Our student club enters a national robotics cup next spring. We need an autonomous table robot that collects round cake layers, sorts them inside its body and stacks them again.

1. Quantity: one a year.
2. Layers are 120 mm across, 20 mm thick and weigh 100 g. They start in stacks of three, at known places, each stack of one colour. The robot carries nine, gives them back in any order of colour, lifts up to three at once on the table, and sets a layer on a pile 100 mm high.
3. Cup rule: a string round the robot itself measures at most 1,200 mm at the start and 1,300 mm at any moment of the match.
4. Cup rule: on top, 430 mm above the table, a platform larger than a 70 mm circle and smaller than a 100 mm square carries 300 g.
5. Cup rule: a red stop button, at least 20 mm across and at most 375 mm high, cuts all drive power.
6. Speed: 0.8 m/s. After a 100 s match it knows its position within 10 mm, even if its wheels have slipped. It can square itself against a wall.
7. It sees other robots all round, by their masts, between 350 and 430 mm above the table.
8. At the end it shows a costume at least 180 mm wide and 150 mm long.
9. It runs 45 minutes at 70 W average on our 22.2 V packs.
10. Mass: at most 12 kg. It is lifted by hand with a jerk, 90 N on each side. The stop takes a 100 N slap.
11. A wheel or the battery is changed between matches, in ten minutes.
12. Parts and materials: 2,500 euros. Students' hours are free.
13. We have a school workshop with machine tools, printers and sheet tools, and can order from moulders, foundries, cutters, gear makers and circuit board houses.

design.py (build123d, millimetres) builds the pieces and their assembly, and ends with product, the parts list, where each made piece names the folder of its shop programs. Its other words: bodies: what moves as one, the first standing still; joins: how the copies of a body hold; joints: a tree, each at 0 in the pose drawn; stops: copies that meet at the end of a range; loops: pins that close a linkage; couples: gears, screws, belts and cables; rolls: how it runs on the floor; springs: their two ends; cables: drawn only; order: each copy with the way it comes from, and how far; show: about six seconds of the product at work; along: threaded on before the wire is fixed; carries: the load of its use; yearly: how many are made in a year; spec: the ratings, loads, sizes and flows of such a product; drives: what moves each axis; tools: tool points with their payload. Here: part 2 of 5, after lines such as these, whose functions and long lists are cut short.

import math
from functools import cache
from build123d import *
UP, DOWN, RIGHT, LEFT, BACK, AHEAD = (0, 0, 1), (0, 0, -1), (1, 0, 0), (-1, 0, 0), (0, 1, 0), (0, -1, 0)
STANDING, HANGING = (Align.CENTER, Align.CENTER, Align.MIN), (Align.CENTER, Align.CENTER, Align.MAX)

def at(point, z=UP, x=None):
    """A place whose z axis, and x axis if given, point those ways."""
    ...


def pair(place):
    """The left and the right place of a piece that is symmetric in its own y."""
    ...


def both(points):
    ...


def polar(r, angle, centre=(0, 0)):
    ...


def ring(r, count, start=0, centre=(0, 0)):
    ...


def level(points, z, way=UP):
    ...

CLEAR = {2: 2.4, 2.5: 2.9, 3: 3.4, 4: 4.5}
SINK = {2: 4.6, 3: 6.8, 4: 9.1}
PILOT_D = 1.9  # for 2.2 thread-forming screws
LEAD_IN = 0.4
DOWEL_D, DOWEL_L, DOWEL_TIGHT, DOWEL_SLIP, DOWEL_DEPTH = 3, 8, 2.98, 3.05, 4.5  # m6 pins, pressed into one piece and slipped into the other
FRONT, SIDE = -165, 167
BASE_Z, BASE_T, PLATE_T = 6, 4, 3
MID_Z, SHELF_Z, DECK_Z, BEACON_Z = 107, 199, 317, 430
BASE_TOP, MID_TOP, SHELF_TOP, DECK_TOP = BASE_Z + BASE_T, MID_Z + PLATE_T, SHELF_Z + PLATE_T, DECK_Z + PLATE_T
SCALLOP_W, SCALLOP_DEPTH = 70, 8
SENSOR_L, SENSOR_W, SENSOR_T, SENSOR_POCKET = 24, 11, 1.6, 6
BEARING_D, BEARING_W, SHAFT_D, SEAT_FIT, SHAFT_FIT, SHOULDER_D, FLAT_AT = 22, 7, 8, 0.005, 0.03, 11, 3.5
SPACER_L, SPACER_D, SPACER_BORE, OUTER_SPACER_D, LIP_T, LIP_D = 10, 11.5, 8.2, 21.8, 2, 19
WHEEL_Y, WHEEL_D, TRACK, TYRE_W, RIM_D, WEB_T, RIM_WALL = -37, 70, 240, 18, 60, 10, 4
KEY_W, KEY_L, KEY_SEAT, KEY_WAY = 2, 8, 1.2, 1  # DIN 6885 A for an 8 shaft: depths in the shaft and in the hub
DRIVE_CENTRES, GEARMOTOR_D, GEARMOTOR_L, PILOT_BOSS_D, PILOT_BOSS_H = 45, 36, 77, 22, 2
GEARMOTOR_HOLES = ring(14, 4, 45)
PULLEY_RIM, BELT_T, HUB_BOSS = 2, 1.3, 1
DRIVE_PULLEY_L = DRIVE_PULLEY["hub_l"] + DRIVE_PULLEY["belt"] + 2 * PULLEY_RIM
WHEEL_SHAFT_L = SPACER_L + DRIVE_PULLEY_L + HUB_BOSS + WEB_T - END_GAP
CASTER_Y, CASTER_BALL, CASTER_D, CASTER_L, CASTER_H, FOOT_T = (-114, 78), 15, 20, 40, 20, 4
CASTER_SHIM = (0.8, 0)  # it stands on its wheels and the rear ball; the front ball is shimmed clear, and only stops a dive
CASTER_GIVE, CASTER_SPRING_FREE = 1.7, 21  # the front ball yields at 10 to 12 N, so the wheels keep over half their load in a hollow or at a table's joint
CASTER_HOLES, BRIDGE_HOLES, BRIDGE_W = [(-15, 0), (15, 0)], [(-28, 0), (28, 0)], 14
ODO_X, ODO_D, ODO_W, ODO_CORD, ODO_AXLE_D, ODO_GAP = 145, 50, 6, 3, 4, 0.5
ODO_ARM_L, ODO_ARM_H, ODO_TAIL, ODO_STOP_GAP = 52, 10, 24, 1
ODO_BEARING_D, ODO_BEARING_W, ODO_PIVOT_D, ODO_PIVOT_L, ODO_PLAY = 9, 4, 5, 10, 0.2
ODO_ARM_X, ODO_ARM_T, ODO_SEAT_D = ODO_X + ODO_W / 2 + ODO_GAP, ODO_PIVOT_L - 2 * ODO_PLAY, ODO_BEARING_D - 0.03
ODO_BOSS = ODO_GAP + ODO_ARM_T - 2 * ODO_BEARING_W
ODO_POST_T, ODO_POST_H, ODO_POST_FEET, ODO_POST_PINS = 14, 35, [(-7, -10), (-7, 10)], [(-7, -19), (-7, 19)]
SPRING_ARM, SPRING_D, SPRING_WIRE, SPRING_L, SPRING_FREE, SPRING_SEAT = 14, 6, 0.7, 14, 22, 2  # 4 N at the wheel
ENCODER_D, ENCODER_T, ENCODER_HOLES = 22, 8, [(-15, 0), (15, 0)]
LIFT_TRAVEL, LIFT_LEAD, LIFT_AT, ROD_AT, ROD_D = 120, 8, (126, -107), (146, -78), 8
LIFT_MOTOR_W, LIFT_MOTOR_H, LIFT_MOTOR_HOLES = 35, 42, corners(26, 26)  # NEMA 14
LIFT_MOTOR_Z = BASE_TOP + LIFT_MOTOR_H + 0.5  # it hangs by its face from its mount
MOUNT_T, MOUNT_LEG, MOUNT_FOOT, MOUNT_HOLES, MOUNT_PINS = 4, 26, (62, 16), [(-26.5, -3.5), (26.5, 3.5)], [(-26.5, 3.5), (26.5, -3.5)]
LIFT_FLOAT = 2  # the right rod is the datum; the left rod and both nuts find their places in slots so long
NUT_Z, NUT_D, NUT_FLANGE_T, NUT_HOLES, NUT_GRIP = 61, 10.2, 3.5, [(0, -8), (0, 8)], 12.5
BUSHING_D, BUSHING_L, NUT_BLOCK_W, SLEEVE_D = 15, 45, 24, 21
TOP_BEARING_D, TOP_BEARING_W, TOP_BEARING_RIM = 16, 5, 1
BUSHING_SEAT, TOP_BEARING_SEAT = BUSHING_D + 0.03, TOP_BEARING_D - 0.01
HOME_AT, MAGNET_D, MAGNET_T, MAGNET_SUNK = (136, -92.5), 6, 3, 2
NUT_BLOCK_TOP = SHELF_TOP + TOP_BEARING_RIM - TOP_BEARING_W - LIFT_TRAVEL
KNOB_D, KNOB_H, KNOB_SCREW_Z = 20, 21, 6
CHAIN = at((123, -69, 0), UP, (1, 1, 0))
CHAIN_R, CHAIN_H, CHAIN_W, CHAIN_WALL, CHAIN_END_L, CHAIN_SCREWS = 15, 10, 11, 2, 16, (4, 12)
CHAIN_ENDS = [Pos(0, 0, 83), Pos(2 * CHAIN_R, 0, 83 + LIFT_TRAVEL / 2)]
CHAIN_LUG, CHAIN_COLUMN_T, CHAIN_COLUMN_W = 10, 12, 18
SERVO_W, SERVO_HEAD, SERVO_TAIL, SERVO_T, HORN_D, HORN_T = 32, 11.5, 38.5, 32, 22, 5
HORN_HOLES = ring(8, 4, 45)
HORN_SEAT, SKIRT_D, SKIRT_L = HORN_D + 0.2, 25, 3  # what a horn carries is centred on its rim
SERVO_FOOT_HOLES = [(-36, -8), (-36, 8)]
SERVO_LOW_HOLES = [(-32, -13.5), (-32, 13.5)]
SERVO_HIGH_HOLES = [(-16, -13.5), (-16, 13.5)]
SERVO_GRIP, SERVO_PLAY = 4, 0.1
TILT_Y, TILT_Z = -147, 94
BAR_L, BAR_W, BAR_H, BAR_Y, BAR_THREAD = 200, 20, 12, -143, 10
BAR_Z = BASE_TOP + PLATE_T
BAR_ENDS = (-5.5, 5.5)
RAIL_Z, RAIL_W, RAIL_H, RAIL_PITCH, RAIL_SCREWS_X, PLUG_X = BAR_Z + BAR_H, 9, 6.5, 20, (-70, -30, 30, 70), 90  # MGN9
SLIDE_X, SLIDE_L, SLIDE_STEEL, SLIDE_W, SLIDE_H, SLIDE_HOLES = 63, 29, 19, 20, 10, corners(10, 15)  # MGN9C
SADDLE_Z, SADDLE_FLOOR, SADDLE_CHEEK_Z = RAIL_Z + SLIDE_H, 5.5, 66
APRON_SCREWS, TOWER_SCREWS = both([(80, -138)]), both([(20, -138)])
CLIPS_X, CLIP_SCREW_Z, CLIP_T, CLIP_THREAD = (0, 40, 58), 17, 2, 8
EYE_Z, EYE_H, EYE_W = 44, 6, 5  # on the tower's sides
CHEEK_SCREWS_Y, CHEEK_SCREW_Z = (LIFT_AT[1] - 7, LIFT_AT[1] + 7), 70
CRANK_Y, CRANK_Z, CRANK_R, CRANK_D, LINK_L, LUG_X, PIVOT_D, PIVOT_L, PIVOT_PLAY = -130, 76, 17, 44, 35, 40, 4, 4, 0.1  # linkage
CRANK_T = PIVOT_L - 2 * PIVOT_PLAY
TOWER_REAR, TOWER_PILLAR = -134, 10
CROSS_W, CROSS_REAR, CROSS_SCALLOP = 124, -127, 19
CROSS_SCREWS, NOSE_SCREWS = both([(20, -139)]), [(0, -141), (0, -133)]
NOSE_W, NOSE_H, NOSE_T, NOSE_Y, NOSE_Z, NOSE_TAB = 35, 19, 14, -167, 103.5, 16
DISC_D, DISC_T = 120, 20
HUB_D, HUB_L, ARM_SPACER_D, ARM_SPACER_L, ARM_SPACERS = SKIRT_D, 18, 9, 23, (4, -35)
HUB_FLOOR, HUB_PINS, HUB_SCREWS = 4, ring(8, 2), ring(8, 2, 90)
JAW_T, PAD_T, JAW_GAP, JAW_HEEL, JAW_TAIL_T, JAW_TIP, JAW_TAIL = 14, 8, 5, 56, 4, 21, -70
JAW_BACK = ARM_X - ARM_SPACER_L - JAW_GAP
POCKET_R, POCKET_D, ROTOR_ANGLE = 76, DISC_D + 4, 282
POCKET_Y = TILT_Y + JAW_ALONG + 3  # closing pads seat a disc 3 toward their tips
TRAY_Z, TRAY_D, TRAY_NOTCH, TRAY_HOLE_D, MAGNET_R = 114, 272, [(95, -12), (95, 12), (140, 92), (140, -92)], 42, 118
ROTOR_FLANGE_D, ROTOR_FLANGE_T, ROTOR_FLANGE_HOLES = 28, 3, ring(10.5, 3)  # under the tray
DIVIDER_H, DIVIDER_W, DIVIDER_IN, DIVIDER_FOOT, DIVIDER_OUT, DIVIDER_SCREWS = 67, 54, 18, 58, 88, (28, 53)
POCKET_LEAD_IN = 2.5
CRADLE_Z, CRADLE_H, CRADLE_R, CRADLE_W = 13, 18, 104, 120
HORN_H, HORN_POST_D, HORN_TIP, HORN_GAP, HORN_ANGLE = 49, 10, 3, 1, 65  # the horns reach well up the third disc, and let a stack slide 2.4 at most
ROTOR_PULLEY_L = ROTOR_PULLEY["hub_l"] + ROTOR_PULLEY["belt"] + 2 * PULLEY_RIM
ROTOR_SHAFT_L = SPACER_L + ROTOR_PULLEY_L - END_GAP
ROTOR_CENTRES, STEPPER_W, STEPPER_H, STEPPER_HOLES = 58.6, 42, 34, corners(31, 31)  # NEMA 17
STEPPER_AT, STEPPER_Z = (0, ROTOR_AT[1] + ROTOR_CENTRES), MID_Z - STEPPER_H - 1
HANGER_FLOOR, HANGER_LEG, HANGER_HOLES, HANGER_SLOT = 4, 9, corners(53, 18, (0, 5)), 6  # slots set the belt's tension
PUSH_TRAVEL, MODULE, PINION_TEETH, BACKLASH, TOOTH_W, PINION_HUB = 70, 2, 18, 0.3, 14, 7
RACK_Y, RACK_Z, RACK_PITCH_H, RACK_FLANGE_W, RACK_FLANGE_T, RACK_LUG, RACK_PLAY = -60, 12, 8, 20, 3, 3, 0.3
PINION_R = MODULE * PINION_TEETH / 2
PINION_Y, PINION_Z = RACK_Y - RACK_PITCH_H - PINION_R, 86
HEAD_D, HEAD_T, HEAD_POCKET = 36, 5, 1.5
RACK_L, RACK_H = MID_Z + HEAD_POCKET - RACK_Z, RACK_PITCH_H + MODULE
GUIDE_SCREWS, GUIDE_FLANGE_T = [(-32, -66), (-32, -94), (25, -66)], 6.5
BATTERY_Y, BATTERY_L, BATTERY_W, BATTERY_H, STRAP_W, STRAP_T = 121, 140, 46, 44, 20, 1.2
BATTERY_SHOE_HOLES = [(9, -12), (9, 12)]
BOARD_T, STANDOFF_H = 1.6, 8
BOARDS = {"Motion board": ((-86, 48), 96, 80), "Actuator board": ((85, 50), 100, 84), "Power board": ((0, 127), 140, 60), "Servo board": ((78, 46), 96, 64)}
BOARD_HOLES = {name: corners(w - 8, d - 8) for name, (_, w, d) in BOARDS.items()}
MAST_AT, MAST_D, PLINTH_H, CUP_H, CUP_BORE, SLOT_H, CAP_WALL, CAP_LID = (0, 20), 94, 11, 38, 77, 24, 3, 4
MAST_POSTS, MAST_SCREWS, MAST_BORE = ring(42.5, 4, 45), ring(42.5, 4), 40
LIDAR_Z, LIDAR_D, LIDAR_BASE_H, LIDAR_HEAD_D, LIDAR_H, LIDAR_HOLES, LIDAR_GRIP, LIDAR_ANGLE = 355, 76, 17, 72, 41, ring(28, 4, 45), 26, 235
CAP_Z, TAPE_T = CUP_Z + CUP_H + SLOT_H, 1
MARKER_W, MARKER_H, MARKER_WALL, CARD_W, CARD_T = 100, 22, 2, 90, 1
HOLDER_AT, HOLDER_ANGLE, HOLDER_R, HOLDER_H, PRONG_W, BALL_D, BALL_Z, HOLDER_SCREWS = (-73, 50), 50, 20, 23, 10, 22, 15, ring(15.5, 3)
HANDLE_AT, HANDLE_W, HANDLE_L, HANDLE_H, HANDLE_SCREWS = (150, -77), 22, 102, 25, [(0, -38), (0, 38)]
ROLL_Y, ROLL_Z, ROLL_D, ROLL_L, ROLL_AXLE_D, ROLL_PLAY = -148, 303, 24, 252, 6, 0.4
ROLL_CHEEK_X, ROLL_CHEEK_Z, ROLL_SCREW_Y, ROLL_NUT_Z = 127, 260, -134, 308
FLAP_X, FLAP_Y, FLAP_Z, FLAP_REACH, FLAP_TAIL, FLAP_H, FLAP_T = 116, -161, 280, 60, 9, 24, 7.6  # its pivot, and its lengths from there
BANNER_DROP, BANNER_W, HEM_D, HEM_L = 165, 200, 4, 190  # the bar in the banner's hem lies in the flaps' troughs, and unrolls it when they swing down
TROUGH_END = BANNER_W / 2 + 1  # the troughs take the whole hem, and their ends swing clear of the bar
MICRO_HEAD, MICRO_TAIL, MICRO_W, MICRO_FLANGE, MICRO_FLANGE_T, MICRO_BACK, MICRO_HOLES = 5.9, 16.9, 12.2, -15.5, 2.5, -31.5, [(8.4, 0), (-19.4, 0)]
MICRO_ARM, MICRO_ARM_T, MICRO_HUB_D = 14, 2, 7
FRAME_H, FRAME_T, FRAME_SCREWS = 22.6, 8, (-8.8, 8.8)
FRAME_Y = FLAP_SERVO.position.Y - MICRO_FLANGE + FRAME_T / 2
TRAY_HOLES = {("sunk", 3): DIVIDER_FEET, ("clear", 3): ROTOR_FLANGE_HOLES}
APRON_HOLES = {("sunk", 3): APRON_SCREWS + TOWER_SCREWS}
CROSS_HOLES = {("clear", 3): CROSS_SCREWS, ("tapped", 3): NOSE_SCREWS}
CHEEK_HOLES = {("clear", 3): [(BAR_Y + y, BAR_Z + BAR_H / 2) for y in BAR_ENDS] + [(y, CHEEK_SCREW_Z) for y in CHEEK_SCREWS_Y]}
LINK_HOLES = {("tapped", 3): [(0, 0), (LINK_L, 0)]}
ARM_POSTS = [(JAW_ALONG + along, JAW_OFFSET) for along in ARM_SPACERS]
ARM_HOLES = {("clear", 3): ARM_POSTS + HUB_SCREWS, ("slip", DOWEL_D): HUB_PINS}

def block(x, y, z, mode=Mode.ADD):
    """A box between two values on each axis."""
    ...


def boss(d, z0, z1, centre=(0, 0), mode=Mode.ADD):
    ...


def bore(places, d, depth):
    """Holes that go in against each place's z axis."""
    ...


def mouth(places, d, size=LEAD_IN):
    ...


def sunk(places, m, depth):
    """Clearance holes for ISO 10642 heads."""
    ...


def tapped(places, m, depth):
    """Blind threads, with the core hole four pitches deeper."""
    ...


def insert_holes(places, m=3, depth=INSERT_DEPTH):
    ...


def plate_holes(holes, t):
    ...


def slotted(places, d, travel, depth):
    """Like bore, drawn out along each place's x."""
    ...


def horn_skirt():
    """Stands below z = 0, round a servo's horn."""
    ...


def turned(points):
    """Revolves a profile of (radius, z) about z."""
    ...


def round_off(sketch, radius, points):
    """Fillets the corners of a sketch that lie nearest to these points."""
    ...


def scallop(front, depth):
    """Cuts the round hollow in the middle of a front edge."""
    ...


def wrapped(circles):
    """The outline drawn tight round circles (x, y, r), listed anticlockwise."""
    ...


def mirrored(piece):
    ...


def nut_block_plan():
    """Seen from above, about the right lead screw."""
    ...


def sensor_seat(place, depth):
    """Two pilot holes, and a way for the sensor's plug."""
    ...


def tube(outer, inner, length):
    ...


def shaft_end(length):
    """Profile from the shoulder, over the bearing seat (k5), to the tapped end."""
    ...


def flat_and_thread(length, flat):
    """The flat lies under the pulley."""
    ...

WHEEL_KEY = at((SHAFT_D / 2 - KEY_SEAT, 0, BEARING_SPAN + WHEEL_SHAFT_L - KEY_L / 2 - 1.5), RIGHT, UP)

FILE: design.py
@cache
def make_wheel_shaft():
    with BuildPart() as shaft:
        turned([(0, -LIP_T), (SHOULDER_D / 2, -LIP_T), *shaft_end(WHEEL_SHAFT_L)])
        flat_and_thread(WHEEL_SHAFT_L, DRIVE_PULLEY_L)
        slotted([WHEEL_KEY * Pos(0, 0, KEY_W)], KEY_W, KEY_L - KEY_W, KEY_W)
    return shaft.part


HUB_BOSS_D, HUB_WINDOWS, HUB_WINDOW_D = 16, ring(17, 6, 30), 14


@cache
def make_wheel_hub():
    """A key drives it; with the screw in the shaft's end undone, it slides off with its tyre."""
    c, r, web, end = LEAD_IN, RIM_D / 2, HUB_BOSS + WEB_T, HUB_BOSS + TYRE_W
    with BuildPart() as hub:
        turned([(SHAFT_D / 2 + c, 0), (HUB_BOSS_D / 2, 0), (HUB_BOSS_D / 2, HUB_BOSS), (r, HUB_BOSS), (r, end - c), (r - c, end),
                (r - RIM_WALL, end), (r - RIM_WALL, web), (SHAFT_D / 2, web), (SHAFT_D / 2, c)])
        block((0, SHAFT_D / 2 + KEY_WAY), (-KEY_W / 2, KEY_W / 2), (0, web), Mode.SUBTRACT)
        bore(level(HUB_WINDOWS, web), HUB_WINDOW_D, WEB_T)
    return hub.part


ODO_RIM_D, ODO_BOSS_D, ODO_AXLE_BORE = ODO_D - ODO_CORD, 5.5, ODO_AXLE_D - 0.02


@cache
def make_odometry_wheel():
    with BuildPart() as wheel:
        Cylinder(ODO_RIM_D / 2, ODO_W)
        Torus(ODO_RIM_D / 2, ODO_CORD / 2, mode=Mode.SUBTRACT)
        boss(ODO_BOSS_D, ODO_W / 2, ODO_W / 2 + ODO_BOSS)
        Hole(ODO_AXLE_BORE / 2)
    return wheel.part


ODO_PIVOT_BORE = ODO_PIVOT_D + 0.1


@cache
def make_odometry_arm():
    """x from the wheel's axle toward the pivot; it serves either side."""
    with BuildPart() as arm:
        with BuildSketch():
            Circle(9)
            SlotOverall(2 * ENCODER_HOLES[1][0] + ODO_ARM_H, ODO_ARM_H)
            Rectangle(ODO_ARM_L + ODO_TAIL, ODO_ARM_H, align=(Align.MIN, Align.CENTER))
        extrude(amount=ODO_ARM_T)
        bore([at((0, 0, ODO_ARM_T))], ODO_SEAT_D, 2 * ODO_BEARING_W)  # the encoder shuts the bearings in
        mouth([at((0, 0, ODO_ARM_T))], ODO_SEAT_D, 0.3)
        Hole(3.8)
        bore([at((ODO_ARM_L, 0, ODO_ARM_T))], ODO_PIVOT_BORE, ODO_ARM_T)
        bore(level(ENCODER_HOLES, ODO_ARM_T), PILOT_D, ODO_ARM_T)
        bore([at((ODO_ARM_L - SPRING_ARM, side * ODO_ARM_H / 2, ODO_ARM_T / 2), (0, side, 0)) for side in (-1, 1)], SPRING_D + 0.5, SPRING_SEAT)
    return arm.part


@cache
def make_odometry_post():
    """Its roof holds the spring, and stops the arm both ways."""
    pivot, spring_x = ODO_D / 2 - BASE_TOP, ODO_PLAY + ODO_ARM_T / 2
    roof = pivot + ODO_ARM_H / 2 + ODO_STOP_GAP
    with BuildPart() as stand:
        block((-ODO_POST_T, 0), (-ODO_TAIL, ODO_TAIL), (0, ODO_POST_H))
        block((0, 2 * spring_x + 1), (-ODO_TAIL, ODO_TAIL), (roof, ODO_POST_H))
        fillet(stand.edges().filter_by(Axis.X).group_by(Axis.Z)[-1], 3)
        bore(level([(spring_x, -SPRING_ARM), (spring_x, SPRING_ARM)], roof, DOWN), SPRING_D + 0.6, SPRING_L - SPRING_SEAT - ODO_STOP_GAP)
        insert_holes([at((0, 0, pivot), RIGHT)], 4)
        insert_holes(level(ODO_POST_FEET, 0, DOWN))
        bore(level(ODO_POST_PINS, 0, DOWN), DOWEL_SLIP, DOWEL_DEPTH)
    return stand.part


@cache
def make_odometry_spring():
    return tube(SPRING_D, SPRING_D - 2 * SPRING_WIRE, SPRING_L)


CASTER_TOP = CASTER_H + CASTER_SHIM[0]


@cache
def make_caster_bridge():
    """Seats the front caster's spring; its roof is the caster's upper stop."""
    leg, roof, seat, foot = CASTER_L / 2 + 0.5, CASTER_TOP + CASTER_GIVE - BASE_TOP, CASTER_TOP + SPRING_L - BASE_TOP, BRIDGE_HOLES[1][0] + 4
    with BuildPart() as bridge:
        for reach, height in ((foot, FOOT_T), (leg + FOOT_T, roof + FOOT_T), (SPRING_D, seat + 3)):
            Box(2 * reach, BRIDGE_W, height, align=STANDING)
        Box(2 * leg, BRIDGE_W, roof, align=STANDING, mode=Mode.SUBTRACT)
        bore([at((0, 0, roof), DOWN)], SPRING_D + 0.6, seat - roof)
        mouth([at((0, 0, roof), DOWN)], SPRING_D + 0.6)
        bore(level(BRIDGE_HOLES, FOOT_T), CLEAR[3], FOOT_T)
    return bridge.part


@cache
def make_caster_spring():
    return tube(SPRING_D, SPRING_D - 2 * SPRING_WIRE, SPRING_L)


@cache
def make_battery_shoe():
    half = BATTERY_W / 2 + 0.3
    with BuildPart() as shoe:
        block((-22, 14), (-half - 3, half + 3), (0, FOOT_T))
        chamfer(shoe.edges().filter_by(Axis.Z).group_by(Axis.X)[-1], 8)
        block((-22, 3.3), (-half - 3, half + 3), (0, 24))
        block((-22, 0.3), (-half, half), (FOOT_T, 24), Mode.SUBTRACT)
        block((-22, 0.3), (-half - 3, half + 3), (FOOT_T + 5, 24), Mode.SUBTRACT)
        bore(level(BATTERY_SHOE_HOLES, FOOT_T), CLEAR[3], FOOT_T)
    return shoe.part


# ---------------------------------------------------------------- lift and carriage

SLEEVE_AT = (ROD_AT[0] - LIFT_AT[0], ROD_AT[1] - LIFT_AT[1])
SLEEVE_H = BUSHING_L + LIP_T


@cache
def make_lift_motor_mount():
    """Takes the NEMA 14 face: a 22 pilot and four M3 on 26."""
    half, face = LIFT_MOTOR_W / 2 + 0.3, LIFT_MOTOR_Z - BASE_TOP
    with BuildPart() as mount:
        block((-half - MOUNT_T, half + MOUNT_T), (-LIFT_MOTOR_W / 2, LIFT_MOTOR_W / 2), (face, face + MOUNT_T))
        chamfer(mount.edges().filter_by(Axis.Z), (LIFT_MOTOR_W - MOUNT_LEG) / 2)
        Box(2 * (half + MOUNT_T), MOUNT_LEG, face, align=STANDING)
        Box(*MOUNT_FOOT, FOOT_T, align=STANDING)
        Box(2 * half, LIFT_MOTOR_W, face, align=STANDING, mode=Mode.SUBTRACT)
        slotted([at((half + MOUNT_T, 0, face / 2 - 1), RIGHT, UP)], 12, 18, 2 * (half + MOUNT_T))  # for the motor's plug
        bore([at((0, 0, face), DOWN)], PILOT_BOSS_D + 0.2, MOUNT_T)
        mouth([at((0, 0, face), DOWN)], PILOT_BOSS_D + 0.2)
        sunk(level(LIFT_MOTOR_HOLES, face + MOUNT_T), 3, MOUNT_T)
        bore(level(MOUNT_HOLES, FOOT_T), CLEAR[3], FOOT_T)
        bore(level(MOUNT_PINS, FOOT_T), DOWEL_SLIP, FOOT_T)
    return mount.part


@cache
def bare_nut_block():
    """z = 0 is its top, which stops against the lead screw's bearing and holds the magnet for that side's home sensor."""
    depth, outline = NUT_BLOCK_TOP - NUT_Z, nut_block_plan()
    with BuildPart() as nut_block:
        extrude(outline, -depth)
        boss(SLEEVE_D, -SLEEVE_H, -depth, SLEEVE_AT)
        bore(level([SLEEVE_AT], -SLEEVE_H, DOWN), BUSHING_SEAT, BUSHING_L)
        mouth(level([SLEEVE_AT], -SLEEVE_H, DOWN), BUSHING_SEAT)
        bore(level([SLEEVE_AT], 0), ROD_D + 3, LIP_T)
        slotted([Location()], NUT_D + 0.4, LIFT_FLOAT, depth)
        slotted([Pos(*p) for p in NUT_HOLES], CLEAR[3], LIFT_FLOAT, depth)
        with BuildSketch():
            RectangleRounded(6.2 + LIFT_FLOAT, 2 * NUT_HOLES[1][1] + 6.2, 3)
            Circle(6.5)
        extrude(amount=NUT_GRIP - depth, mode=Mode.SUBTRACT)
        bore([at((HOME_AT[0] - LIFT_AT[0], HOME_AT[1] - LIFT_AT[1], 0))], MAGNET_D + 0.2, MAGNET_SUNK + MAGNET_T)
        insert_holes([at((BAR_L / 2 + PLATE_T - LIFT_AT[0], y - LIFT_AT[1], CHEEK_SCREW_Z - NUT_BLOCK_TOP), LEFT) for y in CHEEK_SCREWS_Y])
    return nut_block.part


@cache
def make_left_nut_block():
    return mirrored(bare_nut_block())


@cache
def make_right_nut_block():
    """Its lug carries the chain's moving end."""
    frame, low = Pos(-LIFT_AT[0], -LIFT_AT[1], -NUT_BLOCK_TOP) * CHAIN, NUT_BLOCK_TOP - 8
    lug = (CHAIN_H / 2, CHAIN_H / 2 + CHAIN_LUG)
    with BuildPart() as nut_block:
        add(bare_nut_block())
        with Locations(frame):
            block(lug, (-14, 0), (low, NUT_BLOCK_TOP))
            block(lug, (-CHAIN_W / 2, CHAIN_W / 2), (low, CHAIN_ENDS[0].position.Z + CHAIN_END_L))
        insert_holes([frame * CHAIN_ENDS[0] * at((lug[0], 0, z), LEFT) for z in CHAIN_SCREWS])
    return nut_block.part


KNOB_BOSS_D, KNOB_BOSS_H, KNOB_TOP, KNOB_NECK = 10.5, 1, 3, (11, 14, 8)  # the finger groove: from, to, radius


@cache
def make_lift_knob():
    """Turns a lead screw by hand when the power is off."""
    r, (low, high, neck) = KNOB_D / 2, KNOB_NECK
    with BuildPart() as knob:
        turned([(ROD_D / 2, 0), (KNOB_BOSS_D / 2, 0), (KNOB_BOSS_D / 2, KNOB_BOSS_H), (r, KNOB_BOSS_H), (r, low), (neck, low), (neck, high), (r, high),
                (r, KNOB_H - KNOB_TOP), (r - KNOB_TOP, KNOB_H), (ROD_D / 2, KNOB_H)])
        bore([at((r, 0, KNOB_SCREW_Z), RIGHT)], 3, r)
    return knob.part


@cache
def make_front_bar():
    with BuildPart() as bar:
        block((-BAR_L / 2, BAR_L / 2), (BAR_Y - BAR_W / 2, BAR_Y + BAR_W / 2), (0, BAR_H))
        bore(level([(x, TILT_Y) for x in RAIL_SCREWS_X] + APRON_SCREWS, BAR_H), 3, BAR_H)
        bore(level(TOWER_SCREWS, BAR_H), CLEAR[3], BAR_H)
        tapped([p for y in BAR_ENDS for p in pair(at((BAR_L / 2, BAR_Y + y, BAR_H / 2), RIGHT))], 3, BAR_THREAD)
        tapped([at((x, BAR_Y + BAR_W / 2, CLIP_SCREW_Z - BAR_Z), BACK) for x in CLIPS_X], 3, CLIP_THREAD)
    return bar.part


@cache
def make_apron():
    front, rear = FRONT + 1, BAR_Y + BAR_W / 2
    with BuildPart() as apron:
        with BuildSketch() as outline:
            with Locations((0, front)):
                Rectangle(BAR_L, rear - front, align=(Align.CENTER, Align.MIN))
            scallop(front, SCALLOP_DEPTH)
            round_off(outline, 30, both([(SCALLOP_W / 2, front)]))
            round_off(outline, 4, both([(BAR_L / 2, front)]))
        extrude(amount=PLATE_T)
        plate_holes(APRON_HOLES, PLATE_T)
    return apron.part


@cache
def make_carriage_cheek():
    """Drawn in the robot's y and z."""
    front, rear = BAR_Y - BAR_W / 2, LIFT_AT[1] + NUT_BLOCK_W / 2
    with BuildPart() as cheek:
        with BuildSketch() as outline:
            Polygon((front, BAR_Z), (BAR_Y + BAR_W / 2 + 4, BAR_Z), (rear, 50), (rear, NUT_BLOCK_TOP - 1), (rear - NUT_BLOCK_W, NUT_BLOCK_TOP - 1), (front, 45), align=None)
            fillet(outline.vertices(), 2)
        extrude(amount=PLATE_T)
        plate_holes(CHEEK_HOLES, PLATE_T)
    return cheek.part


CRANK_SERVO = at((0, CRANK_Y, CRANK_Z), BACK, UP)
SERVO_BACK = -HORN_T - SERVO_T
SOCKET_X, SOCKET_Y = -14, 5.5  # a servo's two bus sockets, in its back


@cache
def make_servo_tower():
    """Bridges the rail, cradles the jaw servo and carries the cross member; its cheeks stand ahead of the servo's lead, and its eyes hold the leads."""
    half, seat, front = SERVO_W / 2 + SERVO_PLAY, CRANK_Z - SERVO_TAIL, CRANK_Y + SERVO_BACK
    nose, side, socket = front - SERVO_GRIP, half + 8, CRANK_Z + SOCKET_X
    with BuildPart() as tower:
        block((-side, side), (TOWER_REAR - 8, TOWER_REAR), (RAIL_Z, seat))
        block((-half - 4, half + 4), (nose, TOWER_REAR), (RAIL_Z + RAIL_H + 2, 48))
        block((-side, side), (TOWER_REAR - TOWER_PILLAR, TOWER_REAR), (RAIL_Z + RAIL_H + 2, MID_Z))
        with BuildSketch(Plane.YZ):
            Polygon((nose, 48), (TOWER_REAR, 48), (TOWER_REAR, 90), (TOWER_REAR - TOWER_PILLAR, 90), (nose, socket + 8), align=None)
        extrude(amount=half + 4, both=True)
        for s in (-1, 1):
            block((s * side, s * (side + EYE_W + 2)), (TOWER_REAR - TOWER_PILLAR - 2, TOWER_REAR), (EYE_Z, EYE_Z + EYE_H))
            block((s * side, s * (side + EYE_W)), (TOWER_REAR - TOWER_PILLAR, TOWER_REAR - 2), (EYE_Z, EYE_Z + EYE_H), Mode.SUBTRACT)
            block((s * side, s * (side + 1.6)), (TOWER_REAR - TOWER_PILLAR - 2, TOWER_REAR - TOWER_PILLAR), (EYE_Z, EYE_Z + EYE_H), Mode.SUBTRACT)
        block((-half, half), (front, TOWER_REAR), (seat, MID_Z), Mode.SUBTRACT)
        block((-half, half), (nose, front), (48, MID_Z), Mode.SUBTRACT)
        block((-side, side), (nose, front), (socket - 2.5, socket + 2.5), Mode.SUBTRACT)
        sunk([CRANK_SERVO * at((*p, SERVO_BACK - SERVO_GRIP), DOWN) for p in SERVO_FOOT_HOLES + SERVO_LOW_HOLES], 2, SERVO_GRIP)
        insert_holes(level(TOWER_SCREWS, RAIL_Z, DOWN) + level(CROSS_SCREWS, MID_Z))
    return tower.part


@cache
def make_cross_member():
    with BuildPart() as member:
        with BuildSketch() as outline:
            with Locations((0, FRONT)):
                RectangleRounded(CROSS_W, CROSS_REAR - FRONT, 3, align=(Align.CENTER, Align.MIN))
            scallop(FRONT, CROSS_SCALLOP)
            round_off(outline, 8, both([(SCALLOP_W / 2, FRONT)]))
        extrude(amount=PLATE_T)
        plate_holes(CROSS_HOLES, PLATE_T)
    return member.part


NOSE_SENSOR = at((0, NOSE_Y + SENSOR_POCKET, NOSE_Z), AHEAD, RIGHT)


@cache
def make_sensor_housing():
    top = NOSE_Z + NOSE_H / 2
    with BuildPart() as housing:
        block((-NOSE_W / 2, NOSE_W / 2), (NOSE_Y, NOSE_Y + NOSE_T), (top - NOSE_H, top))
        fillet(housing.edges().filter_by(Axis.Y), 1)
        block((-NOSE_TAB / 2, NOSE_TAB / 2), (NOSE_Y + NOSE_T, CROSS_REAR), (MID_TOP, top))
        with BuildSketch(Plane(NOSE_SENSOR)):
            Rectangle(SENSOR_L + 3, SENSOR_W + 1)
        extrude(amount=SENSOR_POCKET, mode=Mode.SUBTRACT)
        sensor_seat(NOSE_SENSOR, NOSE_T - SENSOR_POCKET)
        bore(level(NOSE_SCREWS, top), CLEAR[3], PLATE_T)
    return housing.part


PIVOT_BORE = PIVOT_D + 0.1


@cache
def make_jaw_crank():
    """Its skirt is cut back to two quarters, clear of the links."""
    with BuildPart() as crank:
        boss(CRANK_D, 0, CRANK_T)
        horn_skirt()
        with PolarLocations(0, 2, -20):
            block((0, SKIRT_D), (0, SKIRT_D), (-SKIRT_L, 0), Mode.SUBTRACT)
        Hole(3)
        sunk(level(HORN_HOLES, CRANK_T), 2, CRANK_T)
        bore(level(ring(CRANK_R, 2), CRANK_T), PIVOT_BORE, CRANK_T)
    return crank.part


@cache
def make_jaw_link():
    with BuildPart() as link:
        with BuildSketch():
            with Locations((LINK_L / 2, 0)):
                SlotCenterToCenter(LINK_L, 7.5)
        extrude(amount=PLATE_T)
        plate_holes(LINK_HOLES, PLATE_T)
    return link.part


LUG_AT = (LUG_X - SLIDE_X, CRANK_Y - TILT_Y, CRANK_Z - SADDLE_Z)


@cache
def make_right_saddle():
    """Sits on a rail block; both cheeks are screwed to the tilt servo, and the lug at its rear takes the link."""
    half, seat, cheek = SERVO_T / 2, TILT_Z - SERVO_TAIL - SADDLE_Z, SADDLE_CHEEK_Z - SADDLE_Z
    lug_x, lug_y, lug_z = LUG_AT
    with BuildPart() as saddle:
        block((-half - SERVO_GRIP, half + SERVO_GRIP), (-18, lug_y + CRANK_T), (0, cheek))
        fillet(saddle.edges().filter_by(Axis.Z).group_by(Axis.Y)[0], 1.5)
        block((-half, half), (-18, lug_y), (seat, cheek), Mode.SUBTRACT)
        block((-half, half), (-18, -SERVO_W / 2 - SERVO_PLAY), (seat, seat + 3))
        with BuildSketch(Plane.XZ.offset(-lug_y)):  # lead-in
            Polygon((-half, cheek - 1), (half, cheek - 1), (half + LEAD_IN, cheek), (-half - LEAD_IN, cheek), align=None)
        extrude(amount=lug_y + 18, mode=Mode.SUBTRACT)
        block((-11, 11), (-12, 12), (SADDLE_FLOOR, seat), Mode.SUBTRACT)
        bore(level(SLIDE_HOLES, SADDLE_FLOOR), CLEAR[3], SADDLE_FLOOR)
        bore([at((half + SERVO_GRIP, y, TILT_Z - SADDLE_Z + x), RIGHT) for x, y in SERVO_FOOT_HOLES + SERVO_LOW_HOLES], CLEAR[2], SERVO_T + 2 * SERVO_GRIP)
        with BuildSketch(Plane.XZ.offset(-lug_y)):
            add(wrapped([(lug_x, lug_z, 5), (-half + 1, seat, 5), (0, cheek - 6, 5)]))
            with Locations((lug_x, lug_z)):
                Circle(PIVOT_BORE / 2, mode=Mode.SUBTRACT)
        extrude(amount=-CRANK_T)
    return saddle.part


@cache
def make_left_saddle():
    return mirrored(make_right_saddle())


@cache
def make_arm_hub():
    """Countersunk screws clock it on the horn, and two dowels the arm on it."""
    with BuildPart() as hub:
        boss(HUB_D, 0, HUB_L)
        chamfer(hub.edges().group_by(Axis.Z)[-1], LEAD_IN)
        horn_skirt()
        Hole(3.5)
        bore(level(HORN_HOLES, HUB_L), SINK[2], HUB_L - HUB_FLOOR)
        sunk(level(HORN_HOLES, HUB_FLOOR), 2, HUB_FLOOR)
        bore(level(HUB_PINS, HUB_L), DOWEL_TIGHT, DOWEL_L - PLATE_T + 1.5)
        insert_holes(level(HUB_SCREWS, HUB_L))
    return hub.part


@cache
def make_arm_plate():
    """x along the jaw, y toward the jaw's plane."""
    outline = wrapped([(0, 0, HUB_D / 2), *[(x, y, 6.5) for x, y in ARM_POSTS]])
    with BuildPart() as arm:
        extrude(outline, PLATE_T)
        plate_holes(ARM_HOLES, PLATE_T)
    return arm.part


@cache
def make_arm_spacer():
    return tube(ARM_SPACER_D, CLEAR[3], ARM_SPACER_L)


JAW_R = DISC_D / 2 + PAD_T


def sector(r):
    """The angle that a jaw spans, about the disc's centre."""
    return [(0, 0), polar(r, JAW_TAIL), (r, -r), polar(r, JAW_TIP)]


@cache
def make_jaw():
    """About the disc's centre; turned over, it serves the other side."""
    with BuildPart() as jaw:
        with BuildSketch() as outline:
            Circle(JAW_R + JAW_TAIL_T)
            with Locations((0, -JAW_HEEL)):
                Rectangle(JAW_BACK, 2 * JAW_HEEL, align=Align.MIN)
            Circle(JAW_R, mode=Mode.SUBTRACT)
            Polygon(*sector(2 * JAW_R), align=None, mode=Mode.INTERSECT)
            Polygon((JAW_R - 6, 27), (JAW_BACK + 1, 21), (JAW_BACK + 1, 35), align=None, mode=Mode.SUBTRACT)
            round_off(outline, 1.5, [polar(JAW_R, JAW_TAIL), polar(JAW_R + JAW_TAIL_T, JAW_TAIL), polar(JAW_R + 3, JAW_TIP)])
        extrude(amount=JAW_T / 2, both=True)
        insert_holes([at((JAW_BACK, along, 0), RIGHT) for along in ARM_SPACERS], depth=4.8)
    return jaw.part


@cache
def make_jaw_pad():
    with BuildPart() as pad:
        with BuildSketch():
            Circle(JAW_R)
            Circle(DISC_D / 2, mode=Mode.SUBTRACT)
            Polygon(*sector(2 * JAW_R), align=None, mode=Mode.INTERSECT)
        extrude(amount=JAW_T / 2, both=True)
    return pad.part


# ---------------------------------------------------------------- rotor and pusher

MAGNET_AT = polar(MAGNET_R, 60)


@cache
def make_tray():
    """A divider stands on its x axis."""
    with BuildPart() as tray:
        with BuildSketch() as outline:
            Circle(TRAY_D / 2)
            with PolarLocations(0, 3):
                Polygon(*TRAY_NOTCH[::-1], align=None, mode=Mode.SUBTRACT)
            fillet(outline.vertices(), 15)
            with Locations(ring(POCKET_R, 3, 60)):  # the pusher rises through these
                Circle(TRAY_HOLE_D / 2, mode=Mode.SUBTRACT)
            Circle(SHOULDER_D / 2 + 0.1, mode=Mode.SUBTRACT)
            with Locations(MAGNET_AT):
                Circle(MAGNET_D / 2 + 0.05, mode=Mode.SUBTRACT)
        extrude(amount=PLATE_T)
        plate_holes(TRAY_HOLES, PLATE_T)
    return tray.part


@cache
def make_divider():
    """Fills the room between two pockets; its low arms and their horns keep the discs in."""
    pockets = [polar(POCKET_R, side * 60) for side in (-1, 1)]
    horns = [polar((DISC_D + HORN_POST_D) / 2 + HORN_GAP, side * (60 - HORN_ANGLE), pocket) for side, pocket in zip((-1, 1), pockets)]
    flare = DIVIDER_OUT - DIVIDER_FOOT
    with BuildPart() as divider:
        with BuildSketch(Plane.XZ):
            with BuildLine():
                Polyline((DIVIDER_OUT, DIVIDER_H - 2), (DIVIDER_OUT, DIVIDER_H), (DIVIDER_IN, DIVIDER_H), (DIVIDER_IN, 0), (DIVIDER_FOOT, 0), (DIVIDER_FOOT, DIVIDER_H - 2 - flare))
                RadiusArc((DIVIDER_FOOT, DIVIDER_H - 2 - flare), (DIVIDER_OUT, DIVIDER_H - 2), flare)
            make_face()
        extrude(amount=DIVIDER_W / 2, both=True)
        block((DIVIDER_FOOT, CRADLE_R), (-CRADLE_W / 2, CRADLE_W / 2), (CRADLE_Z, CRADLE_Z + CRADLE_H))
        bore(level(pockets, DIVIDER_H), POCKET_D, DIVIDER_H)
        mouth(level(pockets, DIVIDER_H), POCKET_D, POCKET_LEAD_IN)
        for horn in horns:
            boss(HORN_POST_D, CRADLE_Z, HORN_H, horn)
        fillet(divider.edges().filter_by(GeomType.CIRCLE).filter_by_position(Axis.Z, HORN_H, HORN_H), HORN_TIP)
        insert_holes(level([(r, 0) for r in DIVIDER_SCREWS], 0, DOWN))
    return divider.part


ROTOR_SEAT, ROTOR_SPIGOT = TRAY_Z - MID_Z, 2.5

@cache
def make_rotor_shaft():
    """z runs down from the shoulder on the upper bearing; the tray lies on its flange, and lifts off its spigot."""
    r, neck, top = SHOULDER_D / 2, ROTOR_FLANGE_T - ROTOR_SEAT, -ROTOR_SEAT - ROTOR_SPIGOT
    with BuildPart() as shaft:
        turned([(0, top), (r - LEAD_IN, top), (r, top + LEAD_IN), (r, -ROTOR_SEAT), (ROTOR_FLANGE_D / 2, -ROTOR_SEAT), (ROTOR_FLANGE_D / 2, neck), (r, neck), *shaft_end(ROTOR_SHAFT_L)])
        flat_and_thread(ROTOR_SHAFT_L, ROTOR_PULLEY_L)
        bore(level(ROTOR_FLANGE_HOLES, neck), 3, ROTOR_FLANGE_T)
    return shaft.part


@cache
def make_motor_hanger():
    half, top = STEPPER_W / 2 + 1, MID_Z - STEPPER_Z
    with BuildPart() as hanger:
        block((-half - HANGER_LEG, half + HANGER_LEG), (-STEPPER_W / 2, STEPPER_W / 2), (-HANGER_FLOOR, top))
        fillet(hanger.edges().filter_by(Axis.Z), 3)
        block((-half, half), (-half, half), (0, top), Mode.SUBTRACT)
        bore([at((0, 0, 0))], PILOT_BOSS_D + 0.4, HANGER_FLOOR)  # NEMA 17 face
        bore(level(STEPPER_HOLES, 0), CLEAR[3], HANGER_FLOOR)
        insert_holes(level(HANGER_HOLES, top))
    return hanger.part


PUSH_SERVO = at((-TOOTH_W / 2 - PINION_HUB, PINION_Y, PINION_Z), RIGHT, UP)
PUSH_SERVO_HOLES = SERVO_FOOT_HOLES + SERVO_HIGH_HOLES


@cache
def make_pusher_guide():
    """Hangs under the middle plate: a wall for the servo, and a T-slot whose lips stop the rack."""
    wall, front, rear = PUSH_SERVO.position.X - HORN_T, PINION_Y - 18, RACK_Y + 3.5
    slot, lip = RACK_FLANGE_W / 2 + RACK_PLAY, RACK_Y - RACK_FLANGE_T - RACK_PLAY
    with BuildPart() as guide:
        block((-39, 32), (front, rear), (MID_Z - GUIDE_FLANGE_T, MID_Z))
        block((wall + SERVO_GRIP, 32), (front, RACK_Y - 13), (0, MID_Z), Mode.SUBTRACT)
        block((wall, wall + SERVO_GRIP), (front, rear), (PINION_Z - SERVO_TAIL - 2, MID_Z))
        block((wall, slot + 3), (lip - 2.7, rear), (66, MID_Z))
        block((-slot, slot), (lip, RACK_Y + RACK_PLAY), (0, MID_Z), Mode.SUBTRACT)
        block((-slot, slot), (front, lip), (0, RACK_Z + RACK_LUG + PUSH_TRAVEL), Mode.SUBTRACT)
        block((-TOOTH_W / 2 - RACK_PLAY, TOOTH_W / 2 + RACK_PLAY), (front, lip), (0, MID_Z), Mode.SUBTRACT)
        bore([PUSH_SERVO * Pos(0, 0, SERVO_GRIP - HORN_T)], SKIRT_D + 2, SERVO_GRIP)
        bore([PUSH_SERVO * Pos(*p, SERVO_GRIP - HORN_T) for p in PUSH_SERVO_HOLES], CLEAR[2], SERVO_GRIP)
        insert_holes(level(GUIDE_SCREWS, MID_Z), depth=GUIDE_FLANGE_T)
    return guide.part


@cache
def make_pusher_pinion():
    pressure = math.radians(20)
    base_r, root_r, tip_r = PINION_R * math.cos(pressure), PINION_R - 1.25 * MODULE, PINION_R + MODULE
    involute = lambda r: math.tan(a := math.acos(base_r / r)) - a
    half = lambda r: math.degrees((math.pi * MODULE - BACKLASH) / 4 / PINION_R + involute(PINION_R) - involute(r))
    radii = [base_r + (tip_r - base_r) * k / 4 for k in range(5)]
    with BuildPart() as pinion:
        boss(SKIRT_D, 0, PINION_HUB)
        horn_skirt()
        with BuildSketch(Plane.XY.offset(PINION_HUB)):
            with BuildLine():
                for k in range(PINION_TEETH):
                    middle, pitch = 90 + 360 * k / PINION_TEETH, 360 / PINION_TEETH
                    for side in (-1, 1):
                        Line(polar(root_r, middle + side * half(base_r)), polar(base_r, middle + side * half(base_r)))
                        Spline([polar(r, middle + side * half(r)) for r in radii])
                    Line(polar(tip_r, middle - half(tip_r)), polar(tip_r, middle + half(tip_r)))
                    Line(polar(root_r, middle + half(base_r)), polar(root_r, middle + pitch - half(base_r)))
            make_face()
        extrude(amount=TOOTH_W)
        bore(level(HORN_HOLES, PINION_HUB + TOOTH_W), CLEAR[2], PINION_HUB + TOOTH_W)
    return pinion.part


@cache
def make_pusher_rack():
    """x runs up it, z from its back to its teeth."""
    pitch, slope, root = math.pi * MODULE, math.tan(math.radians(20)), RACK_PITCH_H - 1.25 * MODULE
    gap = lambda z: pitch / 4 + BACKLASH / 4 + (z - RACK_PITCH_H) * slope
    with BuildPart() as rack:
        with BuildSketch(Plane.XZ):
            Rectangle(RACK_L, RACK_H, align=Align.MIN)
            with Locations([(PINION_Z - RACK_Z + k * pitch, 0) for k in range(-12, 3)]):
                Polygon((-gap(root), root), (gap(root), root), (gap(RACK_H), RACK_H), (-gap(RACK_H), RACK_H), align=None, mode=Mode.SUBTRACT)
        extrude(amount=TOOTH_W / 2, both=True)
        block((0, RACK_L - HEAD_POCKET), (-RACK_FLANGE_W / 2, RACK_FLANGE_W / 2), (0, RACK_FLANGE_T))
        block((0, RACK_LUG), (-RACK_FLANGE_W / 2, RACK_FLANGE_W / 2), (0, root))
        insert_holes([at((RACK_L, 0, RACK_H / 2), RIGHT)], depth=6.5)
    return rack.part


HEAD_SCREW = (0, RACK_Y - RACK_H / 2 - POCKET_Y)


@cache
def make_pusher_head():
    with BuildPart() as head:
        boss(HEAD_D, 0, HEAD_T)
        chamfer(head.edges().group_by(Axis.Z)[-1], 1)
        with Locations(HEAD_SCREW):
            Box(TOOTH_W + 0.3, RACK_H + 0.3, HEAD_POCKET, align=STANDING, mode=Mode.SUBTRACT)
        sunk(level([HEAD_SCREW], HEAD_T), 3, HEAD_T)
    return head.part


# ---------------------------------------------------------------- deck fittings


@cache
def make_mast_plinth():
    pedestal = LIDAR_Z - DECK_TOP
    with BuildPart() as plinth:
        boss(MAST_D, 0, PLINTH_H)
        chamfer(plinth.edges().filter_by(GeomType.CIRCLE), 0.6)
        boss(CUP_BORE - 0.4, PLINTH_H, pedestal)  # carries the lidar and centres the cup
        chamfer(plinth.edges().group_by(Axis.Z)[-1], 1)
        Hole(MAST_BORE / 2)
        with BuildSketch(Plane.XY.offset(PLATE_T)):  # hollow between the lidar's screws
            Circle(CUP_BORE / 2 - 3)
            Circle(MAST_BORE / 2 + 2, mode=Mode.SUBTRACT)
            with PolarLocations(0, 2, 45, 180):
                Rectangle(CUP_BORE, 11, mode=Mode.SUBTRACT)
        extrude(amount=pedestal, mode=Mode.SUBTRACT)
        bore(level(MAST_SCREWS + LIDAR_HOLES, pedestal), CLEAR[3], pedestal)
        bore(level(LIDAR_HOLES, 0, DOWN), 6.5, pedestal - LIDAR_GRIP)
    return plinth.part


@cache
def make_mast_cup():
    with BuildPart() as cup:
        boss(MAST_D, 0, CUP_H)
        Hole(CUP_BORE / 2)
        chamfer(cup.edges().filter_by(GeomType.CIRCLE), LEAD_IN)
        insert_holes(level(MAST_SCREWS, 0, DOWN) + level(MAST_POSTS, CUP_H))
    return cup.part


CAP_H = BEACON_Z - TAPE_T - CAP_Z


@cache
def make_mast_cap():
    """The beacon platform: between a 70 circle and a 100 square."""
    with BuildPart() as cap:
        boss(MAST_D, 0, CAP_H)
        chamfer(cap.edges().filter_by(GeomType.CIRCLE), 0.6)
        with BuildSketch() as hollow:
            Circle(MAST_D / 2 - CAP_WALL)
            with Locations(MAST_POSTS):
                Circle(5.5, mode=Mode.SUBTRACT)
            fillet(hollow.vertices(), 2)
        extrude(amount=CAP_H - CAP_LID, mode=Mode.SUBTRACT)
        bore(level(MAST_POSTS, CAP_H), 6.2, CAP_H - PLATE_T)
        bore(level(MAST_POSTS, CAP_H), CLEAR[3], CAP_H)
    return cap.part


@cache
def make_marker_block():
    with BuildPart() as marker:
        Box(MARKER_W, MARKER_W, MARKER_H, align=STANDING)
        fillet(marker.edges().filter_by(Axis.Z), 1.5)
        with BuildSketch(Plane.XY.offset(MARKER_H)):
            Rectangle(CARD_W + 0.4, CARD_W + 0.4)
        extrude(amount=-CARD_T, mode=Mode.SUBTRACT)
        with BuildSketch(Plane.XY.offset(MARKER_WALL)):  # four cells under the card
            with GridLocations(CARD_W / 2 - 1, CARD_W / 2 - 1, 2, 2):
                RectangleRounded(CARD_W / 2 - 3, CARD_W / 2 - 3, 2)
        extrude(amount=MARKER_H, mode=Mode.SUBTRACT)
    return marker.part


@cache
def make_marker_card():
    with BuildPart() as card:
        Box(CARD_W, CARD_W, CARD_T, align=STANDING)
    return card.part


@cache
def make_handle():
    half = HANDLE_L / 2
    with BuildPart() as handle:
        with BuildSketch(Plane.YZ) as side:
            Polygon((-half, 0), (half, 0), (half, 13), (half - 10, HANDLE_H), (10 - half, HANDLE_H), (-half, 13), align=None)
            fillet(side.vertices().group_by(Axis.Y)[-1], 3)
            RectangleRounded(60, 2 * HANDLE_H - 16, 8, mode=Mode.SUBTRACT)
        extrude(amount=HANDLE_W / 2, both=True)
        chamfer(handle.edges().filter_by(Plane.YZ).filter_by_position(Axis.Z, 1, HANDLE_H), 1.5)
        for end in (-1, 1):
            block((3.5 - HANDLE_W / 2, HANDLE_W / 2 - 3.5), (end * (half - 9), end * half), (14, HANDLE_H), Mode.SUBTRACT)
        insert_holes(level(HANDLE_SCREWS, 0, DOWN), 4)
    return handle.part


@cache
def make_ball_holder():
    with BuildPart() as holder:
        with BuildSketch():
            with PolarLocations(HOLDER_R / 2, 3):
                RectangleRounded(HOLDER_R, PRONG_W, 1.5)
        extrude(amount=BALL_Z - BALL_D / 2)
        with BuildSketch():
            with PolarLocations(HOLDER_R, 3):
                RectangleRounded(HOLDER_R - BALL_D / 2 - 0.2, PRONG_W, 1.5, align=(Align.MAX, Align.CENTER))
        extrude(amount=HOLDER_H)
        insert_holes(level(HOLDER_SCREWS, 0, DOWN))
    return holder.part


@cache
def make_roll_cheek():
    """Drawn in the robot's y and z; the roll's axle turns in it, and a nut lies in its T-slot."""
    front, rear = FLAP_Y + FLAP_T / 2 + 0.7, ROLL_SCREW_Y + 8
    with BuildPart() as cheek:
        with BuildSketch() as outline:
            Polygon((front, ROLL_CHEEK_Z), (rear - 12, ROLL_CHEEK_Z), (rear, ROLL_CHEEK_Z + 12), (rear, DECK_Z), (front, DECK_Z), align=None)
            fillet(outline.vertices().group_by(Axis.Y)[0], 3)
            with Locations((ROLL_Y, ROLL_Z)):
                Circle((ROLL_AXLE_D + ROLL_PLAY) / 2, mode=Mode.SUBTRACT)
            with Locations([(FRAME_Y, FLAP_Z + z) for z in FRAME_SCREWS]):
                Circle(CLEAR[2] / 2, mode=Mode.SUBTRACT)
            with Locations((ROLL_SCREW_Y, DECK_Z)):
                Rectangle(CLEAR[3], 30, mode=Mode.SUBTRACT)
            with Locations((ROLL_SCREW_Y, ROLL_NUT_Z + 2.4)):
                Rectangle(5.7, 3, align=(Align.CENTER, Align.MAX), mode=Mode.SUBTRACT)
        extrude(amount=PLATE_T)
    return cheek.part


def micro_arm(grow=0):
    return wrapped([(0, 0, MICRO_HUB_D / 2 + grow), (-MICRO_ARM, 0, 2 + grow)])


@cache
def make_flap():
    """About its servo's horn, which is let into its back; with a trough in each long edge, it serves either side."""
    middle, pocket = FLAP_T / 2 - MICRO_ARM_T, micro_arm(0.15)
    with BuildPart() as flap:
        block((-FLAP_REACH, FLAP_TAIL), (-FLAP_H / 2, FLAP_H / 2), (-MICRO_ARM_T, FLAP_T - MICRO_ARM_T))
        fillet(flap.edges().filter_by(Axis.Z).group_by(Axis.X)[-1], 1)
        extrude(pocket, MICRO_ARM_T, dir=DOWN, mode=Mode.SUBTRACT)
        for s in (-1, 1):
            block((-FLAP_REACH, TROUGH_END - FLAP_X), (s * (FLAP_H / 2 - HEM_D), s * FLAP_H / 2), (middle - HEM_D / 2 - 0.3, middle + HEM_D / 2 + 0.3), Mode.SUBTRACT)
    return flap.part


@cache
def make_flap_servo_frame():
    """Lies behind the servo's flange, and is screwed to the cheek by its end."""
    end, back = ROLL_CHEEK_X - FLAP_X, MICRO_FLANGE - FRAME_T
    with BuildPart() as frame:
        block((MICRO_HOLES[1][0] - 4, end), (-FRAME_H / 2, FRAME_H / 2), (back, MICRO_FLANGE))
        fillet(frame.edges().filter_by(Axis.Z).group_by(Axis.X)[0], 3)
        block((-MICRO_TAIL - 0.2, MICRO_HEAD + 0.2), (-MICRO_W / 2 - 0.2, MICRO_W / 2 + 0.2), (back, MICRO_FLANGE), Mode.SUBTRACT)
        bore(level(MICRO_HOLES, MICRO_FLANGE), PILOT_D, FRAME_T)
        bore([at((end, y, back + FRAME_T / 2), RIGHT) for y in FRAME_SCREWS], PILOT_D, 9)
    return frame.part


@cache
def make_hem_bar():
    with BuildPart() as bar:
        Cylinder(HEM_D / 2, HEM_L)
    return bar.part


ROLL_AXLE_L = 2 * (ROLL_CHEEK_X + PLATE_T)


@cache
def make_roll_axle():
    with BuildPart() as axle:
        Cylinder(ROLL_AXLE_D / 2, ROLL_AXLE_L)
    return axle.part


def bare_board(name):
    _, width, depth = BOARDS[name]
    with BuildPart() as board:
        with BuildSketch():
            Rectangle(width, depth)
            with Locations(BOARD_HOLES[name]):
                Circle(1.6, mode=Mode.SUBTRACT)
        extrude(amount=BOARD_T)
    return board.part


@cache
def make_motion_board():
    return bare_board("Motion board")


@cache
def make_actuator_board():
    return bare_board("Actuator board")


@cache
def make_power_board():
    return bare_board("Power board")


@cache
def make_servo_board():
    return bare_board("Servo board")


# ---------------------------------------------------------------- bought parts

# (head diameter, head height, key) by standard and thread
HEADS = {("ISO7380", 3): (5.7, 1.65, 2), ("ISO7380", 4): (7.6, 2.2, 2.5), ("ISO4762", 2): (3.8, 2, 1.5), ("ISO4762", 2.5): (4.5, 2.5, 2), ("ISO4762", 3): (5.5, 3, 2.5),
         ("ISO10642", 2): (4.48, 1.24, 1.3), ("ISO10642", 3): (6.72, 1.86, 2), ("ISO10642", 4): (8.96, 2.48, 2.5), ("ISO4026", 3): (3, 0, 1.5), ("TAPPING", 2.2): (4.2, 1.8, 1.3),
         ("ISO7045", 3): (5.6, 2.4, 3)}
RECESS_W = 0.7  # the arms of a cross recess


def hexagon(across, z0, z1, mode=Mode.ADD):
    with BuildSketch(Plane.XY.offset(z0)) as section:
        RegularPolygon(across / 2, 6, major_radius=False)
    extrude(section.sketch, z1 - z0, mode=mode)


@cache
def make_screw(standard, m, length):
    d, h, key = HEADS[standard, m]
    head = {"ISO7380": [(m / 2, 0), (d / 2, 0), (d / 2, 0.2 * h), (0.39 * d, 0.7 * h), (0.24 * d, h), (0, h)],
            "TAPPING": [(m / 2, 0), (d / 2, 0), (d / 2, 0.6 * h), (0.33 * d, h), (0, h)],
            "ISO7045": [(m / 2, 0), (d / 2, 0), (d / 2, 0.45 * h), (0.29 * d, h), (0, h)],
            "ISO4762": [(m / 2, 0), (d / 2, 0), (d / 2, 0.9 * h), (0.45 * d, h), (0, h)],
            "ISO10642": [(m / 2, -h), (d / 2, 0), (0, 0)], "ISO4026": [(m / 2, 0), (0, 0)]}[standard]
    tip = (0.3, 1.7) if standard == "TAPPING" else (0.38 * m, 0.12 * m)
    with BuildPart() as screw:
        turned([(0, -length), (tip[0], -length), (m / 2, tip[1] - length), *head])
        if standard == "ISO7045":
            with Locations(Pos(0, 0, h), Pos(0, 0, h) * Rot(0, 0, 90)):
                Box(key, RECESS_W, 0.5 * m, align=HANGING, mode=Mode.SUBTRACT)
        else:
            hexagon(key, head[-1][1] - 0.4 * m, head[-1][1], Mode.SUBTRACT)
    return screw.part


@cache
def make_shoulder_screw(d, length, m, thread):
    with BuildPart() as screw:
        turned([(0, -length - thread), (m / 2, -length - thread), (m / 2, -length), (d / 2, -length), (d / 2, 0), (d / 2 + 1.5, 0), (d / 2 + 1.5, d / 2), (0, d / 2)])
        hexagon(d / 2, 0.5, d / 2, Mode.SUBTRACT)
    return screw.part


@cache
def make_insert(m, length):
    with BuildPart() as insert:
        boss(m + 1, -length, 0)
        Hole(m / 2)
    return insert.part


@cache
def make_nut(m, across, height):
    with BuildPart() as nut:
        hexagon(across, 0, height)
        Hole(m / 2)
    return nut.part


@cache
def make_standoff(m, length, stud):
    """Male-female: the stud points down from z = 0."""
    with BuildPart() as standoff:
        hexagon(1.5 * m, 0, length)
        boss(m, -stud, 0)
        bore([at((0, 0, length))], m, min(length - 0.8, 7))
    return standoff.part


@cache
def make_ring(outer, inner, length):
    """Bearing rings, washers, bushings and tyres."""
    return tube(outer, inner, length)


@cache
def make_pin(d, length):
    with BuildPart() as pin:
        boss(d, 0, length)
        chamfer(pin.edges().filter_by(GeomType.CIRCLE), 0.3)
    return pin.part


@cache
def make_key():
    with BuildPart() as key:
        with BuildSketch():
            SlotOverall(KEY_L, KEY_W)
        extrude(amount=KEY_W)
    return key.part


@cache
def make_ball(d):
    with BuildPart() as ball:
        Sphere(d / 2)
    return ball.part


@cache
def make_o_ring():
    with BuildPart() as cord:
        Torus(ODO_RIM_D / 2, ODO_CORD / 2)
    return cord.part


def make_pulley(d, flange, belt, hub, hub_l, bore):
    """Hub first, with a set screw along x."""
    end = hub_l + belt + 2 * PULLEY_RIM
    with BuildPart() as pulley:
        turned([(bore / 2, 0), (hub / 2, 0), (hub / 2, hub_l), (flange / 2, hub_l), (flange / 2, hub_l + 1), (d / 2, hub_l + 1), (d / 2, end - 1),
                (flange / 2, end - 1), (flange / 2, end), (bore / 2, end)])
        with Locations(at((0, 0, hub_l / 2), RIGHT)):
            Cylinder(1.5, hub / 2, align=STANDING, mode=Mode.SUBTRACT)
    return pulley.part


def make_belt(first, second, centres):
    outer, inner = [wrapped([(0, 0, first["d"] / 2 + t), (centres, 0, second["d"] / 2 + t)]) for t in (BELT_T, 0.02)]
    with BuildPart() as belt:
        extrude(outer, first["belt"])
        extrude(inner, first["belt"], mode=Mode.SUBTRACT)
    return belt.part


@cache
def make_motor_shaft(d, length):
    with BuildPart() as shaft:
        boss(d, -6, length)
        block((d / 2 - 0.5, d), (-d, d), (5, length), Mode.SUBTRACT)
    return shaft.part


@cache
def make_gearmotor():
    with BuildPart() as motor:
        boss(GEARMOTOR_D, -27, 0)
        boss(GEARMOTOR_D - 0.6, -GEARMOTOR_L, -27)
        chamfer(motor.edges().group_by(Axis.Z)[0], 1.5)
        boss(PILOT_BOSS_D, 0, PILOT_BOSS_H)
        bore([at((0, 0, PILOT_BOSS_H))], SHAFT_D + 0.06, PILOT_BOSS_H + 6.05)
        bore(level(GEARMOTOR_HOLES, 0), 3, 7.5)
    return motor.part


def make_stepper(width, height, shaft, holes):
    """Its tapped face at z = 0."""
    with BuildPart() as motor:
        Box(width, width, height, align=HANGING)
        chamfer(motor.edges().filter_by(Axis.Z), 3)
        with BuildSketch(Plane.XY.offset(-8)):
            with PolarLocations(width / 2 ** 0.5, 4, 45):
                Rectangle(8, 20)
        extrude(amount=16 - height, mode=Mode.SUBTRACT)
        boss(PILOT_BOSS_D, 0, PILOT_BOSS_H)
        bore([at((0, 0, PILOT_BOSS_H))], shaft + 0.06, PILOT_BOSS_H + 6.05)
        bore(level(holes, 0), 3, 4.5)
    return motor.part


@cache
def make_lead_nut():
    with BuildPart() as nut:
        boss(22, -NUT_FLANGE_T, 0)
        boss(NUT_D, 0, 11.5)
        Hole(ROD_D / 2 + 0.03)
        bore(level(NUT_HOLES, 0), 3, NUT_FLANGE_T)
    return nut.part


ROD_L, ROD_THREAD = SHELF_Z - BASE_TOP, 12


@cache
def make_guide_rod():
    with BuildPart() as rod:
        boss(ROD_D, 0, ROD_L)
        chamfer(rod.edges().filter_by(GeomType.CIRCLE), 0.5)
        bore([at((0, 0, 0), DOWN), at((0, 0, ROD_L))], 4, ROD_THREAD)
    return rod.part


@cache
def make_flanged_ring():
    with BuildPart() as outer:
        boss(TOP_BEARING_D, 0, TOP_BEARING_W)
        boss(TOP_BEARING_D + 2, TOP_BEARING_W - TOP_BEARING_RIM, TOP_BEARING_W)
        Hole(5.33)
    return outer.part


@cache
def make_caster():
    with BuildPart() as caster:
        boss(CASTER_D, 3.5, CASTER_H)
        with BuildSketch(Plane.XY.offset(BASE_TOP)):
            SlotOverall(CASTER_L, 12)
        extrude(amount=FOOT_T)
        with Locations((0, 0, CASTER_BALL / 2)):
            Sphere(CASTER_BALL / 2 + 0.05, mode=Mode.SUBTRACT)
        bore(level(CASTER_HOLES, BASE_TOP + FOOT_T), CLEAR[3], FOOT_T)
    return caster.part


ENCODER_EAR = 2


@cache
def make_encoder():
    with BuildPart() as encoder:
        boss(ENCODER_D, 0, ENCODER_T)
        with BuildSketch():
            SlotOverall(2 * ENCODER_HOLES[1][0] + 7, 8)
        extrude(amount=ENCODER_EAR)
        Hole(2.85)
        bore(level(ENCODER_HOLES, ENCODER_EAR), CLEAR[2], ENCODER_EAR)
    return encoder.part


SERVO_HOLES = SERVO_FOOT_HOLES + SERVO_LOW_HOLES + SERVO_HIGH_HOLES
